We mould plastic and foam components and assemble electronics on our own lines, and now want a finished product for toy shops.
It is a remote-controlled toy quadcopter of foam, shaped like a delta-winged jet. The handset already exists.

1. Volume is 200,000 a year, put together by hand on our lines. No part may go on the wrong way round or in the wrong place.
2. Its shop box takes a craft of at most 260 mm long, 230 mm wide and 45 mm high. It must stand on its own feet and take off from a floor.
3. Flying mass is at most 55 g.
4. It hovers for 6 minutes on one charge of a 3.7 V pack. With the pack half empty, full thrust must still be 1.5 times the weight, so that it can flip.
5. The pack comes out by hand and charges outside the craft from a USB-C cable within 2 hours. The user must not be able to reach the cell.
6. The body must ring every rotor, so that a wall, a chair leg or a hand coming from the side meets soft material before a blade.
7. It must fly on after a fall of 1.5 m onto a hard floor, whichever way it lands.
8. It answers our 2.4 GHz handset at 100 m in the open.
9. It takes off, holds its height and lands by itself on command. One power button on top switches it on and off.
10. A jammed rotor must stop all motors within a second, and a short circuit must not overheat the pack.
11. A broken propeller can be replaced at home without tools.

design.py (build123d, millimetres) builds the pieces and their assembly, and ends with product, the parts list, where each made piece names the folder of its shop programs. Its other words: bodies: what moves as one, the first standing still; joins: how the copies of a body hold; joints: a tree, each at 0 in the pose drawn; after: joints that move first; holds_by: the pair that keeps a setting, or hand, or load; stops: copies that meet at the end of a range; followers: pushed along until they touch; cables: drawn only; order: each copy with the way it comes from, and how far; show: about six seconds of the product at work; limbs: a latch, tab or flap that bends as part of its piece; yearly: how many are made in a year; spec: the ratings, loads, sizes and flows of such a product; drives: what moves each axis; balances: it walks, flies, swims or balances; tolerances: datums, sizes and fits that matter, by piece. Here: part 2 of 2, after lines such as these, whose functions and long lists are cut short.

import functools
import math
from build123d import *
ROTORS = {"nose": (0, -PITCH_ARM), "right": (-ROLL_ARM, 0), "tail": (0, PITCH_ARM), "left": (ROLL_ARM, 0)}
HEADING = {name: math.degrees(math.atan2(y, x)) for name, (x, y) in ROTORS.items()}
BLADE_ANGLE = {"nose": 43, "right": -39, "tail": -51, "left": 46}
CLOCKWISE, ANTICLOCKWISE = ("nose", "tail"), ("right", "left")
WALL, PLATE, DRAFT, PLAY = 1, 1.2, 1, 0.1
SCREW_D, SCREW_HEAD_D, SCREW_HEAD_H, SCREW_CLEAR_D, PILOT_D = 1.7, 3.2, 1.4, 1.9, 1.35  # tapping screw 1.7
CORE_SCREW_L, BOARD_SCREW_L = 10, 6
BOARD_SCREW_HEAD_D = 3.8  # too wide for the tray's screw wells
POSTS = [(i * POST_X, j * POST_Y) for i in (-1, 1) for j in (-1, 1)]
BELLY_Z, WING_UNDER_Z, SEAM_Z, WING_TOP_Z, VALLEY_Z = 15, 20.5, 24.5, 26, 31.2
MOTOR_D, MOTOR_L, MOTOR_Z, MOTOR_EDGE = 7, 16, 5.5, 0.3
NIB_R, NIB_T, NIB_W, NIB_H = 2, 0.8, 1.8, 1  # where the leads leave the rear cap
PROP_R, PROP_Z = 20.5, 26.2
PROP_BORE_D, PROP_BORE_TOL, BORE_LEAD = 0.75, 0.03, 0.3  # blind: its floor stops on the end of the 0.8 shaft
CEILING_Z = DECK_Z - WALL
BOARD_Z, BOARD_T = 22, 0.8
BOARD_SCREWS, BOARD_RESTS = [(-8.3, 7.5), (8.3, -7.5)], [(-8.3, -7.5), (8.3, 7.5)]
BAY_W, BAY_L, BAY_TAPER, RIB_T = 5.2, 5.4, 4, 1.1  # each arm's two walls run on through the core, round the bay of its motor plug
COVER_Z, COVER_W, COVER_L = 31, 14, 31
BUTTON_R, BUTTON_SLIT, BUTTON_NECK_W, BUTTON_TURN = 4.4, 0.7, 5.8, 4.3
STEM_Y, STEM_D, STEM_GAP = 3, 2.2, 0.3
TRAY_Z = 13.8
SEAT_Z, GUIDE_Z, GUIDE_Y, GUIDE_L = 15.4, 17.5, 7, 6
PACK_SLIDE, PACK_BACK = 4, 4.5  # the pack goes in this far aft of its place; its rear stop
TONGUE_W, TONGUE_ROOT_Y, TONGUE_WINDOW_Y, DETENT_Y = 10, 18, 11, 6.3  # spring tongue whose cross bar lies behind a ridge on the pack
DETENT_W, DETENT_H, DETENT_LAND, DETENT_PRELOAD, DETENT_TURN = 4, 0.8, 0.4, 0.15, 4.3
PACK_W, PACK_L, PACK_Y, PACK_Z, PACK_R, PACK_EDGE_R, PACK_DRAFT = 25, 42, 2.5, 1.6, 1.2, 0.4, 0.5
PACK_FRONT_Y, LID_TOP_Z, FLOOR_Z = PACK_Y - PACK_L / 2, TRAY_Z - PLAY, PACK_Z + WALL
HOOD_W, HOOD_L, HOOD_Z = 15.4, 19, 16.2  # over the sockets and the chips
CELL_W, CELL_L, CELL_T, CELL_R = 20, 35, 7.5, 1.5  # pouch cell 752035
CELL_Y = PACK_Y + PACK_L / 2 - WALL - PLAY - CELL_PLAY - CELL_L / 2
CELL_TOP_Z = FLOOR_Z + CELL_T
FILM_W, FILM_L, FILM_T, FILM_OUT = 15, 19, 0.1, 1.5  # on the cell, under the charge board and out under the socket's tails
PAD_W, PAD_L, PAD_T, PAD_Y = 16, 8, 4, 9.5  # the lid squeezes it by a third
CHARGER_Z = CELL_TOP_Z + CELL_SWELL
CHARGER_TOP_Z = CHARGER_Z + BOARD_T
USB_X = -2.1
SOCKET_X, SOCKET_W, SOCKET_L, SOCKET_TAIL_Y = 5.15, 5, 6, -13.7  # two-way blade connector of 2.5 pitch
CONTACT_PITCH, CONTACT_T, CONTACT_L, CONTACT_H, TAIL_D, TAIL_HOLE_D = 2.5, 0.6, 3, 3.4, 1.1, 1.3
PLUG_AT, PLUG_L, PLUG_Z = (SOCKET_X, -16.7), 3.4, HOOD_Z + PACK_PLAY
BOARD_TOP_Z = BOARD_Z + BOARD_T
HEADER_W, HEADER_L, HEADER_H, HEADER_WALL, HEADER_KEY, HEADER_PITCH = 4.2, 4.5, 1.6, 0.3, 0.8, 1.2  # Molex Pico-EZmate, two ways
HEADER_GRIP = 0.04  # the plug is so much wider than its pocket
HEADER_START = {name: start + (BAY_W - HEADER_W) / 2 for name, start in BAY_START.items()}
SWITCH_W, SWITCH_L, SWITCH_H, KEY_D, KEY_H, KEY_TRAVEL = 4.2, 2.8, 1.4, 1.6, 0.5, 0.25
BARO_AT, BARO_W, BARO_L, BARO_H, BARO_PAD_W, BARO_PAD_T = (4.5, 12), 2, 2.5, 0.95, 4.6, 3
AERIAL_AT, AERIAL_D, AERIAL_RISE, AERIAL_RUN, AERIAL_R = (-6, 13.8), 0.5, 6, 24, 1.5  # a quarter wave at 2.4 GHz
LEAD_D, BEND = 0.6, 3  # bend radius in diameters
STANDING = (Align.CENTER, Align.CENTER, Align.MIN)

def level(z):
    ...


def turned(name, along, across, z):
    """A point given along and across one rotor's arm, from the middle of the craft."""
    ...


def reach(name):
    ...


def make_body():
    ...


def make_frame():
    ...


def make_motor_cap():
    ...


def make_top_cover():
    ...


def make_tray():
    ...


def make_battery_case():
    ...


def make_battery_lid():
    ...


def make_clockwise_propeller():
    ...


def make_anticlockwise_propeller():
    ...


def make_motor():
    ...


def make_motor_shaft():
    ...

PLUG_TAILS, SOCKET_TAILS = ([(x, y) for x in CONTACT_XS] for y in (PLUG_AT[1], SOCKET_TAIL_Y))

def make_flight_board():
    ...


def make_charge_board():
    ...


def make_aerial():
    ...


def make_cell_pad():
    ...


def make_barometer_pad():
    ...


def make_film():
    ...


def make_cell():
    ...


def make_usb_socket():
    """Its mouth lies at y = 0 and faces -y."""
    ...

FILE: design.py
def make_battery_socket():
    """Its two slots are open upward and toward -y, where its front lies at y = 0."""
    height, mouth = HOOD_Z - CHARGER_TOP_Z, CONTACT_T / 2 + 0.6
    with BuildPart() as socket:
        Box(SOCKET_W, SOCKET_L, height, align=(Align.CENTER, Align.MIN, Align.MIN))
        with BuildSketch(level(height)):
            with GridLocations(CONTACT_PITCH, 0, 2, 1):
                half = [(mouth, 0), (CONTACT_T / 2, WALL), (CONTACT_T / 2, CONTACT_L + WALL / 2)]
                Polygon(*half, *[(-x, y) for x, y in half[::-1]], align=None)
        extrude(amount=-CONTACT_H - PLAY, mode=Mode.SUBTRACT)
        with Locations(*[(x - SOCKET_X, y - PACK_FRONT_Y, -BOARD_T) for x, y in SOCKET_TAILS]):
            Cylinder(TAIL_D / 2, BOARD_T, align=STANDING)
    return socket.part


def make_battery_plug():
    """Two blades below, two solder tails above; it is the same either way round."""
    with BuildPart() as plug:
        with GridLocations(CONTACT_PITCH, 0, 2, 1):
            Box(CONTACT_T, CONTACT_L, CONTACT_H, align=(Align.CENTER, Align.CENTER, Align.MAX))
        chamfer(plug.edges().filter_by(Axis.Z), CONTACT_T / 3)
        Box(SOCKET_W, PLUG_L, BOARD_Z - PLUG_Z, align=STANDING)
        chamfer(plug.edges().filter_by_position(Axis.Z, 0, 0).filter_by(lambda e: e.length > CONTACT_L), PLAY)
        with GridLocations(CONTACT_PITCH, 0, 2, 1):
            Cylinder(TAIL_D / 2, BOARD_TOP_Z + WALL / 2 - PLUG_Z, align=STANDING)
    return plug.part


def make_motor_plug(grip=HEADER_GRIP):
    """It hangs under z = 0, with its leads toward +x; one cut corner keys it."""
    with BuildPart() as plug:
        with Locations((HEADER_L / 2, 0, -HEADER_H)):
            Box(HEADER_L - 2 * HEADER_WALL + grip, HEADER_W - 2 * HEADER_WALL + grip, HEADER_H - HEADER_WALL, align=STANDING)
        chamfer(plug.edges().filter_by(Axis.Z).group_by(Axis.X)[0].sort_by(Axis.Y)[0], HEADER_KEY)
    return plug.part


def make_motor_socket():
    pocket = make_motor_plug(0)
    with BuildPart() as socket:
        Box(HEADER_L, HEADER_W, HEADER_H, align=(Align.MIN, Align.CENTER, Align.MAX))
        add(pocket, mode=Mode.SUBTRACT)
        with Locations((HEADER_L, 0, -HEADER_H)):
            Box(HEADER_L, HEADER_PITCH + LEAD_D + 2 * PLAY, 2 * LEAD_D - 2 * PLAY, align=STANDING, mode=Mode.SUBTRACT)
    return socket.part


def make_switch():
    with BuildPart() as switch:
        Box(SWITCH_W, SWITCH_L, SWITCH_H, align=STANDING)
        with Locations((0, 0, SWITCH_H)):
            Hole((KEY_D + PLAY) / 2, KEY_H + KEY_TRAVEL)
    return switch.part


def make_switch_key():
    with BuildPart() as key:
        with Locations((0, 0, SWITCH_H)):
            Cylinder(KEY_D / 2, 2 * KEY_H)
    return key.part


def make_barometer():
    with BuildPart() as barometer:
        Box(BARO_W, BARO_L, BARO_H, align=STANDING)
    return barometer.part


def make_screw(length, head_d=SCREW_HEAD_D):
    with BuildPart() as screw:
        with BuildSketch(Plane.XZ):
            r, head = SCREW_D / 2, head_d / 2
            Polygon((0, -length), (r / 5, -length), (r, 0.8 * SCREW_D - length), (r, 0), (head, 0), (head, 0.6 * SCREW_HEAD_H), (0.7 * head, SCREW_HEAD_H), (0, SCREW_HEAD_H), align=None)
        revolve(axis=Axis.Z)
        with BuildSketch(level(SCREW_HEAD_H)):
            with PolarLocations(0, 2, angular_range=180):
                Rectangle(SCREW_D, SCREW_D / 4)
        extrude(amount=-SCREW_HEAD_H / 2, mode=Mode.SUBTRACT)
    return screw.part


def motor_lead(name, side, colour):
    """From the motor's rear cap up the cup's slot, along the arm's channel, and in a double bend up into its plug."""
    bend, lane, plug = BEND * LEAD_D + PLAY, side * LEAD_D / 2, HEADER_START[name] + HEADER_L - HEADER_WALL
    start, low, high = reach(name) - NIB_R - NIB_T / 2, MOTOR_Z - NIB_H + LEAD_D / 2, CEILING_Z - LEAD_D
    inward, up = turned(name, -1, 0, 0), [0, 0, 1]
    way = [(start, lane, low, inward), (start - bend, lane, low + bend, up), (start - bend, lane, high - bend, up), (start - 2 * bend, lane, high, inward),
           (plug + BAY_TAPER + WALL, lane, high, inward), (plug, side * HEADER_PITCH / 2, BOARD_Z - HEADER_H + LEAD_D, inward)]
    return {"d": LEAD_D, "finish": f"{colour} plastic", "through": [["craft", turned(name, u, v, z), d] for u, v, z, d in way]}


if __name__ == "__main__":
    motor, shaft, clockwise, anticlockwise = make_motor(), make_motor_shaft(), make_clockwise_propeller(), make_anticlockwise_propeller()
    core_screw, board_screw, motor_socket, motor_plug = make_screw(CORE_SCREW_L), make_screw(BOARD_SCREW_L, BOARD_SCREW_HEAD_D), make_motor_socket(), make_motor_plug()
    assembly = Compound(children=[
        Location() * make_frame(),  # Cross frame-1
        Location() * make_body(),  # Foam body-1
        Location() * make_top_cover(),  # Top cover-1
        Location() * make_tray(),  # Belly tray-1
        *[Location((*ROTORS[n], MOTOR_Z), HEADING[n]) * motor for n in ROTORS],  # Motor
        *[Location((*ROTORS[n], MOTOR_Z)) * shaft for n in ROTORS],  # Motor shaft
        *[Location(ROTORS[n], HEADING[n]) * make_motor_cap() for n in ROTORS],  # Motor cap
        *[Location((*ROTORS[n], PROP_Z), BLADE_ANGLE[n]) * clockwise for n in CLOCKWISE],  # Clockwise propeller
        *[Location((*ROTORS[n], PROP_Z), BLADE_ANGLE[n]) * anticlockwise for n in ANTICLOCKWISE],  # Anticlockwise propeller
        Location((0, 0, BOARD_Z)) * make_flight_board(),  # Flight board-1
        Location((0, STEM_Y, BOARD_TOP_Z)) * make_switch(),  # Power switch-1
        Location((0, STEM_Y, BOARD_TOP_Z)) * make_switch_key(),  # Switch key-1
        Location((*BARO_AT, BOARD_TOP_Z)) * make_barometer(),  # Barometer-1
        Location((*BARO_AT, BOARD_TOP_Z)) * make_barometer_pad(),  # Barometer pad-1
        Location((*AERIAL_AT, BOARD_Z - WALL / 2)) * make_aerial(),  # Aerial-1
        Location((*PLUG_AT, PLUG_Z)) * make_battery_plug(),  # Battery plug-1
        *[Location(turned(n, HEADER_START[n], 0, BOARD_Z), HEADING[n]) * motor_socket for n in ROTORS],  # Motor socket
        *[Location(turned(n, HEADER_START[n], 0, BOARD_Z), HEADING[n]) * motor_plug for n in ROTORS],  # Motor plug
        *[Location((x, y, BOARD_TOP_Z)) * board_screw for x, y in BOARD_SCREWS],  # Board screw
        *[Location((x, y, SEAT_Z), (180, 0, 0)) * core_screw for x, y in POSTS],  # Core screw
        Location() * make_battery_case(),  # Battery case-1
        Location() * make_battery_lid(),  # Battery lid-1
        Location((0, CELL_Y, FLOOR_Z)) * make_cell(),  # Cell-1
        Location((0, CELL_Y - CELL_L / 2 - FILM_OUT, CELL_TOP_Z)) * make_film(),  # Insulating film-1
        Location((0, PAD_Y, CELL_TOP_Z)) * make_cell_pad(),  # Cell pad-1
        Location((0, 0, CHARGER_Z)) * make_charge_board(),  # Charge board-1
        Location((USB_X, PACK_FRONT_Y, CHARGER_TOP_Z)) * make_usb_socket(),  # USB-C socket-1
        Location((SOCKET_X, PACK_FRONT_Y, CHARGER_TOP_Z)) * make_battery_socket(),  # Battery socket-1
    ])

NUMBER = {name: k + 1 for k, name in enumerate(ROTORS)}
PROPELLER = {name: f"{kind} propeller-{k + 1}" for kind, names in (("Clockwise", CLOCKWISE), ("Anticlockwise", ANTICLOCKWISE)) for k, name in enumerate(names)}
MOTOR = "coreless DC motor 716, 3.7 V 2 A, 17000 rpm/V, half clockwise (red is plus), half anticlockwise (white is plus)"  # plus goes to pole 1 of each keyed plug
SWITCH = "tactile switch 4.2 x 2.8, 32 V 50 mA"
ON_CELL = ["Insulating film-1", "Cell pad-1"]
SOCKETS, PLUGS = ([f"Motor {part}-{k}" for k in NUMBER.values()] for part in ("socket", "plug"))
UP, DOWN = [0, 0, 1], [0, 0, -1]


def spin(degrees):
    return {f"{name} rotor": -degrees if name in CLOCKWISE else degrees for name in ROTORS}


product = {
    "name": "Jet-shaped foam quadcopter",
    "yearly": 200000,
    "pieces": {
        "Foam body": {"folder": "foam_body", "material": "foam", "finish": "#3a3430 foam"},
        "Cross frame": {"folder": "cross_frame", "material": "PP", "finish": "black plastic"},
        "Motor cap": {"folder": "motor_cap", "material": "PP", "finish": "black plastic"},
        "Top cover": {"folder": "top_cover", "material": "PP", "finish": "black plastic"},
        "Belly tray": {"folder": "belly_tray", "material": "ABS", "finish": "black plastic"},
        "Battery case": {"folder": "battery_case", "material": "ABS", "finish": "black plastic"},
        "Battery lid": {"folder": "battery_lid", "material": "ABS", "finish": "black plastic"},
        "Clockwise propeller": {"folder": "clockwise_propeller", "material": "PP", "finish": "black plastic"},
        "Anticlockwise propeller": {"folder": "anticlockwise_propeller", "material": "PP", "finish": "black plastic"},
        "Flight board": {"folder": "flight_board", "material": "FR4", "finish": "green"},
        "Charge board": {"folder": "charge_board", "material": "FR4", "finish": "green"},
        "Aerial": {"folder": "aerial", "material": "copper", "finish": "copper"},
        "Cell pad": {"folder": "cell_pad", "material": "foam", "finish": "black foam"},
        "Barometer pad": {"folder": "barometer_pad", "material": "foam", "finish": "black foam"},
        "Motor": {"bought": MOTOR, "material": "steel", "finish": "nickel", "grams": 3.1},
        "Motor shaft": {"bought": MOTOR, "material": "steel", "finish": "stainless steel", "grams": 0.08},  # the winding turns with it, but is weighed with the can
        "Cell": {"bought": "lithium-polymer cell 752035, 3.7 V 350 mAh 25C, 50C peak", "finish": "aluminium", "grams": 9},
        "Insulating film": {"bought": f"polyimide tape {FILM_W} x {FILM_L} x {FILM_T}", "finish": "#c8861e plastic", "grams": 0.04},
        "Power switch": {"bought": SWITCH, "finish": "stainless steel", "grams": 0.04},
        "Switch key": {"bought": SWITCH, "finish": "black plastic", "grams": 0.01},
        "Barometer": {"bought": "barometer chip BMP280, 3 V", "finish": "stainless steel", "grams": 0.01},
        "USB-C socket": {"bought": "USB Type-C receptacle, 6 pins, 5 V 3 A", "finish": "nickel", "grams": 0.5},
        "Battery socket": {"bought": "two-way blade battery socket, 2.5 pitch, 10 A, 20 A peak", "finish": "black plastic", "grams": 0.25},
        "Battery plug": {"bought": "two-way blade battery plug for boards, 2.5 pitch, 10 A, 20 A peak", "finish": "black plastic", "grams": 0.3},
        "Motor socket": {"bought": "Molex Pico-EZmate header 78171-0002, 1.2 pitch, 2.5 A", "finish": "black plastic", "grams": 0.03},
        "Motor plug": {"bought": "Molex Pico-EZmate plug 78172-0002, keyed, 1.2 pitch, 2.5 A", "finish": "white plastic", "grams": 0.03},  # comes crimped to the motor's leads
        "Core screw": {"bought": f"TAPPING {SCREW_D}x{CORE_SCREW_L}"},
        "Board screw": {"bought": f"TAPPING {SCREW_D}x{BOARD_SCREW_L}"},  # with a washer head of 3.8
    },
    "bodies": {"craft": ["Cross frame-1"], **{f"{n} propeller": [f"Motor shaft-{k}", PROPELLER[n]] for n, k in NUMBER.items()}, "key": ["Switch key-1"],
               "battery pack": ["Battery case-1", "Battery lid-1", "Cell-1", *ON_CELL, "Charge board-1", "USB-C socket-1", "Battery socket-1"]},
    "joins": [
        *[[f"{part}-{k}", "Cross frame-1", how] for part, how in (("Motor", "press"), ("Motor cap", "snap")) for k in NUMBER.values()],  # the cup grips the can's foot, the cap centres its top
        *[[PROPELLER[n], f"Motor shaft-{k}", "press"] for n, k in NUMBER.items()],
        *[[part, "Flight board-1", "solder"] for part in ("Power switch-1", "Barometer-1", "Aerial-1", "Battery plug-1", *SOCKETS)],
        *[[plug, socket, "press"] for plug, socket in zip(PLUGS, SOCKETS)],
        *[[part, "Charge board-1", "solder"] for part in ("USB-C socket-1", "Battery socket-1", "Cell-1")],
        ["Barometer pad-1", "Flight board-1", "glue"],  # by its rim only, so that the sensor's port stays open
        *[[part, "Cell-1", "glue"] for part in ON_CELL],
        ["Battery lid-1", "Battery case-1", "weld"],  # ultrasonic, ABS to ABS; the energy director on the rim melts away and isn't drawn
    ],
    "joints": [
        *[{"name": f"{n} rotor", "type": "hinge", "on": "craft", "moves": f"{n} propeller", "at": [*ROTORS[n], PROP_Z], "axis": UP} for n in ROTORS],
        {"name": "key", "type": "slide", "on": "craft", "moves": "key", "at": [0, STEM_Y, BOARD_TOP_Z + SWITCH_H], "axis": DOWN, "range": [0, KEY_TRAVEL]},
        {"name": "pack", "type": "slide", "on": "craft", "moves": "battery pack", "at": [0, PACK_Y, TRAY_Z], "axis": [0, 1, 0], "range": [0, PACK_BACK],
         "after": {"detent": DETENT_TURN}, "holds_by": ["detent", "Battery lid-1"]},  # at its rear stop it is off the claws and lifts out; the push itself bends the detent aside
    ],
    "stops": [{"joint": "pack", "at": at, "between": ["Battery lid-1", "Belly tray-1"]} for at in (0, PACK_BACK)],
    "limbs": [
        {"name": "detent", "of": "Belly tray-1", "at": [0, TONGUE_ROOT_Y - WALL / 2, TRAY_Z + PLATE / 2], "axis": [-1, 0, 0], "range": [0, DETENT_TURN],
         "box": [[-(TONGUE_W + WALL) / 2, DETENT_Y - WALL - PLAY, TRAY_Z - PLAY], [(TONGUE_W + WALL) / 2, TONGUE_ROOT_Y - WALL / 2, BELLY_Z + PLAY]]},
        {"name": "button", "of": "Top cover-1", "at": [0, -BUTTON_R + WALL, COVER_Z - WALL / 2], "axis": [-1, 0, 0], "range": [0, BUTTON_TURN],
         "box": [[-BUTTON_R, -BUTTON_R + WALL, BOARD_TOP_Z], [BUTTON_R, BUTTON_R, COVER_Z]]},
    ],
    "followers": [{"joint": "key", "between": ["Switch key-1", "button"], "toward": -1}],  # after 0.3 of free travel; a finger presses on until the switch bottoms, not to a set angle
    # Each rotor at 3.7 V: 37000 rpm, 1.05 mN m, 2 A and 27 g of thrust; with all four on the cell, 23 g full and 20 g half empty; in a hover 24500 rpm and 0.45 mN m.
    # The peak is the motor's stall torque, which lasts for the millisecond until the controller limits its current.
    "drives": [{"joint": f"{n} rotor", "by": [f"Motor-{k}", f"Motor shaft-{k}"], "rated": 0.0008, "peak": 0.0025, "speed": 210000} for n, k in NUMBER.items()],
    "balances": True,
    # Rails: VBAT, 3.7 V, 2.4 A in a hover, 6.8 A at full throttle and limited to 8 A, from the cell (8.75 A, 17.5 A peak) by its tags to the charge board, through the 10 A fuse,
    #   the protection transistors (which open at 12 A after 10 ms) and the blade socket and plug (10 A, 20 A peak) into the flight board's planes; no wire carries it.
    #   Four stalled motors draw 13 A until the limit acts: 4.2 V over 0.86 / 4 ohm and the supply's own 0.1 ohm.
    #   2.8 V, 50 mA, from the flight board's regulator; 5 V, 0.3 A, from USB-C to the charger, with the pack taken out.
    # Motors: nose Q1, right Q2, tail Q3, left Q4 (CSD16301Q2, 5 A, with freewheel diodes), each by two 30 AWG leads in its arm and a keyed plug; white and black turn anticlockwise.
    #   Each transistor has a 20 milliohm shunt, which the controller reads in every pulse: it holds the motor to 2 A, and stops all four when one
    #   stays at that limit below half duty for 0.3 s, as a jammed rotor does (1 J, 10 K in the winding).
    # Sensors: BMI160 inertial sensor and BMP280 barometer on the controller's I2C tracks; XN297L receiver on its SPI tracks, with the wire aerial. No brakes, encoders or fans.
    # Stop: the power button carries 0.1 mA and switches the regulator, which the controller then holds on; with it off, pull-down resistors shut all four motor transistors.
    "cables": [motor_lead(n, side, colour) for n in ROTORS for side, colour in zip((1, -1), ("red", "blue") if n in CLOCKWISE else ("white", "black"))],
    "order": [
        {"put": ["Cross frame-1"]},
        *[{"put": [f"Motor-{k}", f"Motor shaft-{k}"], "from": UP, "travel": 25} for k in NUMBER.values()],  # its plug goes first, on edge through the cup's slot
        {"put": [f"Motor cap-{k}" for k in NUMBER.values()], "from": UP, "travel": 15},
        {"group": "electronics", "steps": [
            {"put": ["Flight board-1"]},  # sockets, switch and barometer are placed and reflowed with the board's other parts
            {"put": [*SOCKETS, "Battery plug-1"], "from": DOWN, "travel": 10},
            {"put": ["Power switch-1", "Switch key-1"], "from": UP, "travel": 10},
            {"put": ["Barometer-1"], "from": UP, "travel": 10},
            {"put": ["Barometer pad-1"], "from": UP, "travel": 10},
            {"put": ["Aerial-1"], "from": UP, "travel": 10}]},
        {"put": ["@electronics"], "from": UP, "travel": 15},
        {"put": ["Board screw-1", "Board screw-2"], "from": UP, "travel": 15},
        {"put": PLUGS, "from": DOWN, "travel": 15},  # and the leads are pressed between the ribs of the arms' channels
        {"put": ["Foam body-1"], "from": UP, "travel": 35},
        {"put": ["Top cover-1"], "from": UP, "travel": 25},
        {"put": ["Belly tray-1"], "from": DOWN, "travel": 25},
        {"put": [f"Core screw-{k}" for k in NUMBER.values()], "from": DOWN, "travel": 25},
        {"put": list(PROPELLER.values()), "from": UP, "travel": 20},
        {"group": "charger", "steps": [
            {"put": ["Charge board-1"]},
            {"put": ["USB-C socket-1"], "from": UP, "travel": 10},
            {"put": ["Battery socket-1"], "from": UP, "travel": 10}]},
        {"group": "cell", "steps": [
            {"put": ["Cell-1"]},
            {"put": ON_CELL, "from": UP, "travel": 10},
            {"put": ["@charger"], "from": UP, "travel": 10}]},  # the tags are soldered here, in the open
        {"group": "pack", "steps": [
            {"put": ["Battery case-1"]},
            {"put": ["@cell"], "from": UP, "travel": 15},
            {"put": ["Battery lid-1"], "from": UP, "travel": 15}]},
        {"put": ["@pack"], "path": [[0, PACK_SLIDE, 0], [0, 0, -25]]},
    ],
    "show": [
        {"move": {"button": BUTTON_TURN}, "seconds": 0.4},
        {"move": {"button": 0}, "light": True, "seconds": 0.4},
        {"move": spin(720), "seconds": 1.5},
        {"move": spin(5040), "seconds": 3.7, "steady": True},
    ],
    "tolerances": {f"{kind} propeller": {"features": [{"at": [0, 0, 0], "size": [-PROP_BORE_TOL, PROP_BORE_TOL]}]} for kind in ("Clockwise", "Anticlockwise")},  # the bore alone holds it on its shaft
    "spec": {"size": [205, 235, None], "grams": 48, "volts": 3.7, "run_hours": 0.1},  # flying mass: an estimate, the middle of 42 to 55 g, with a body of EPP at 45 g/L
}
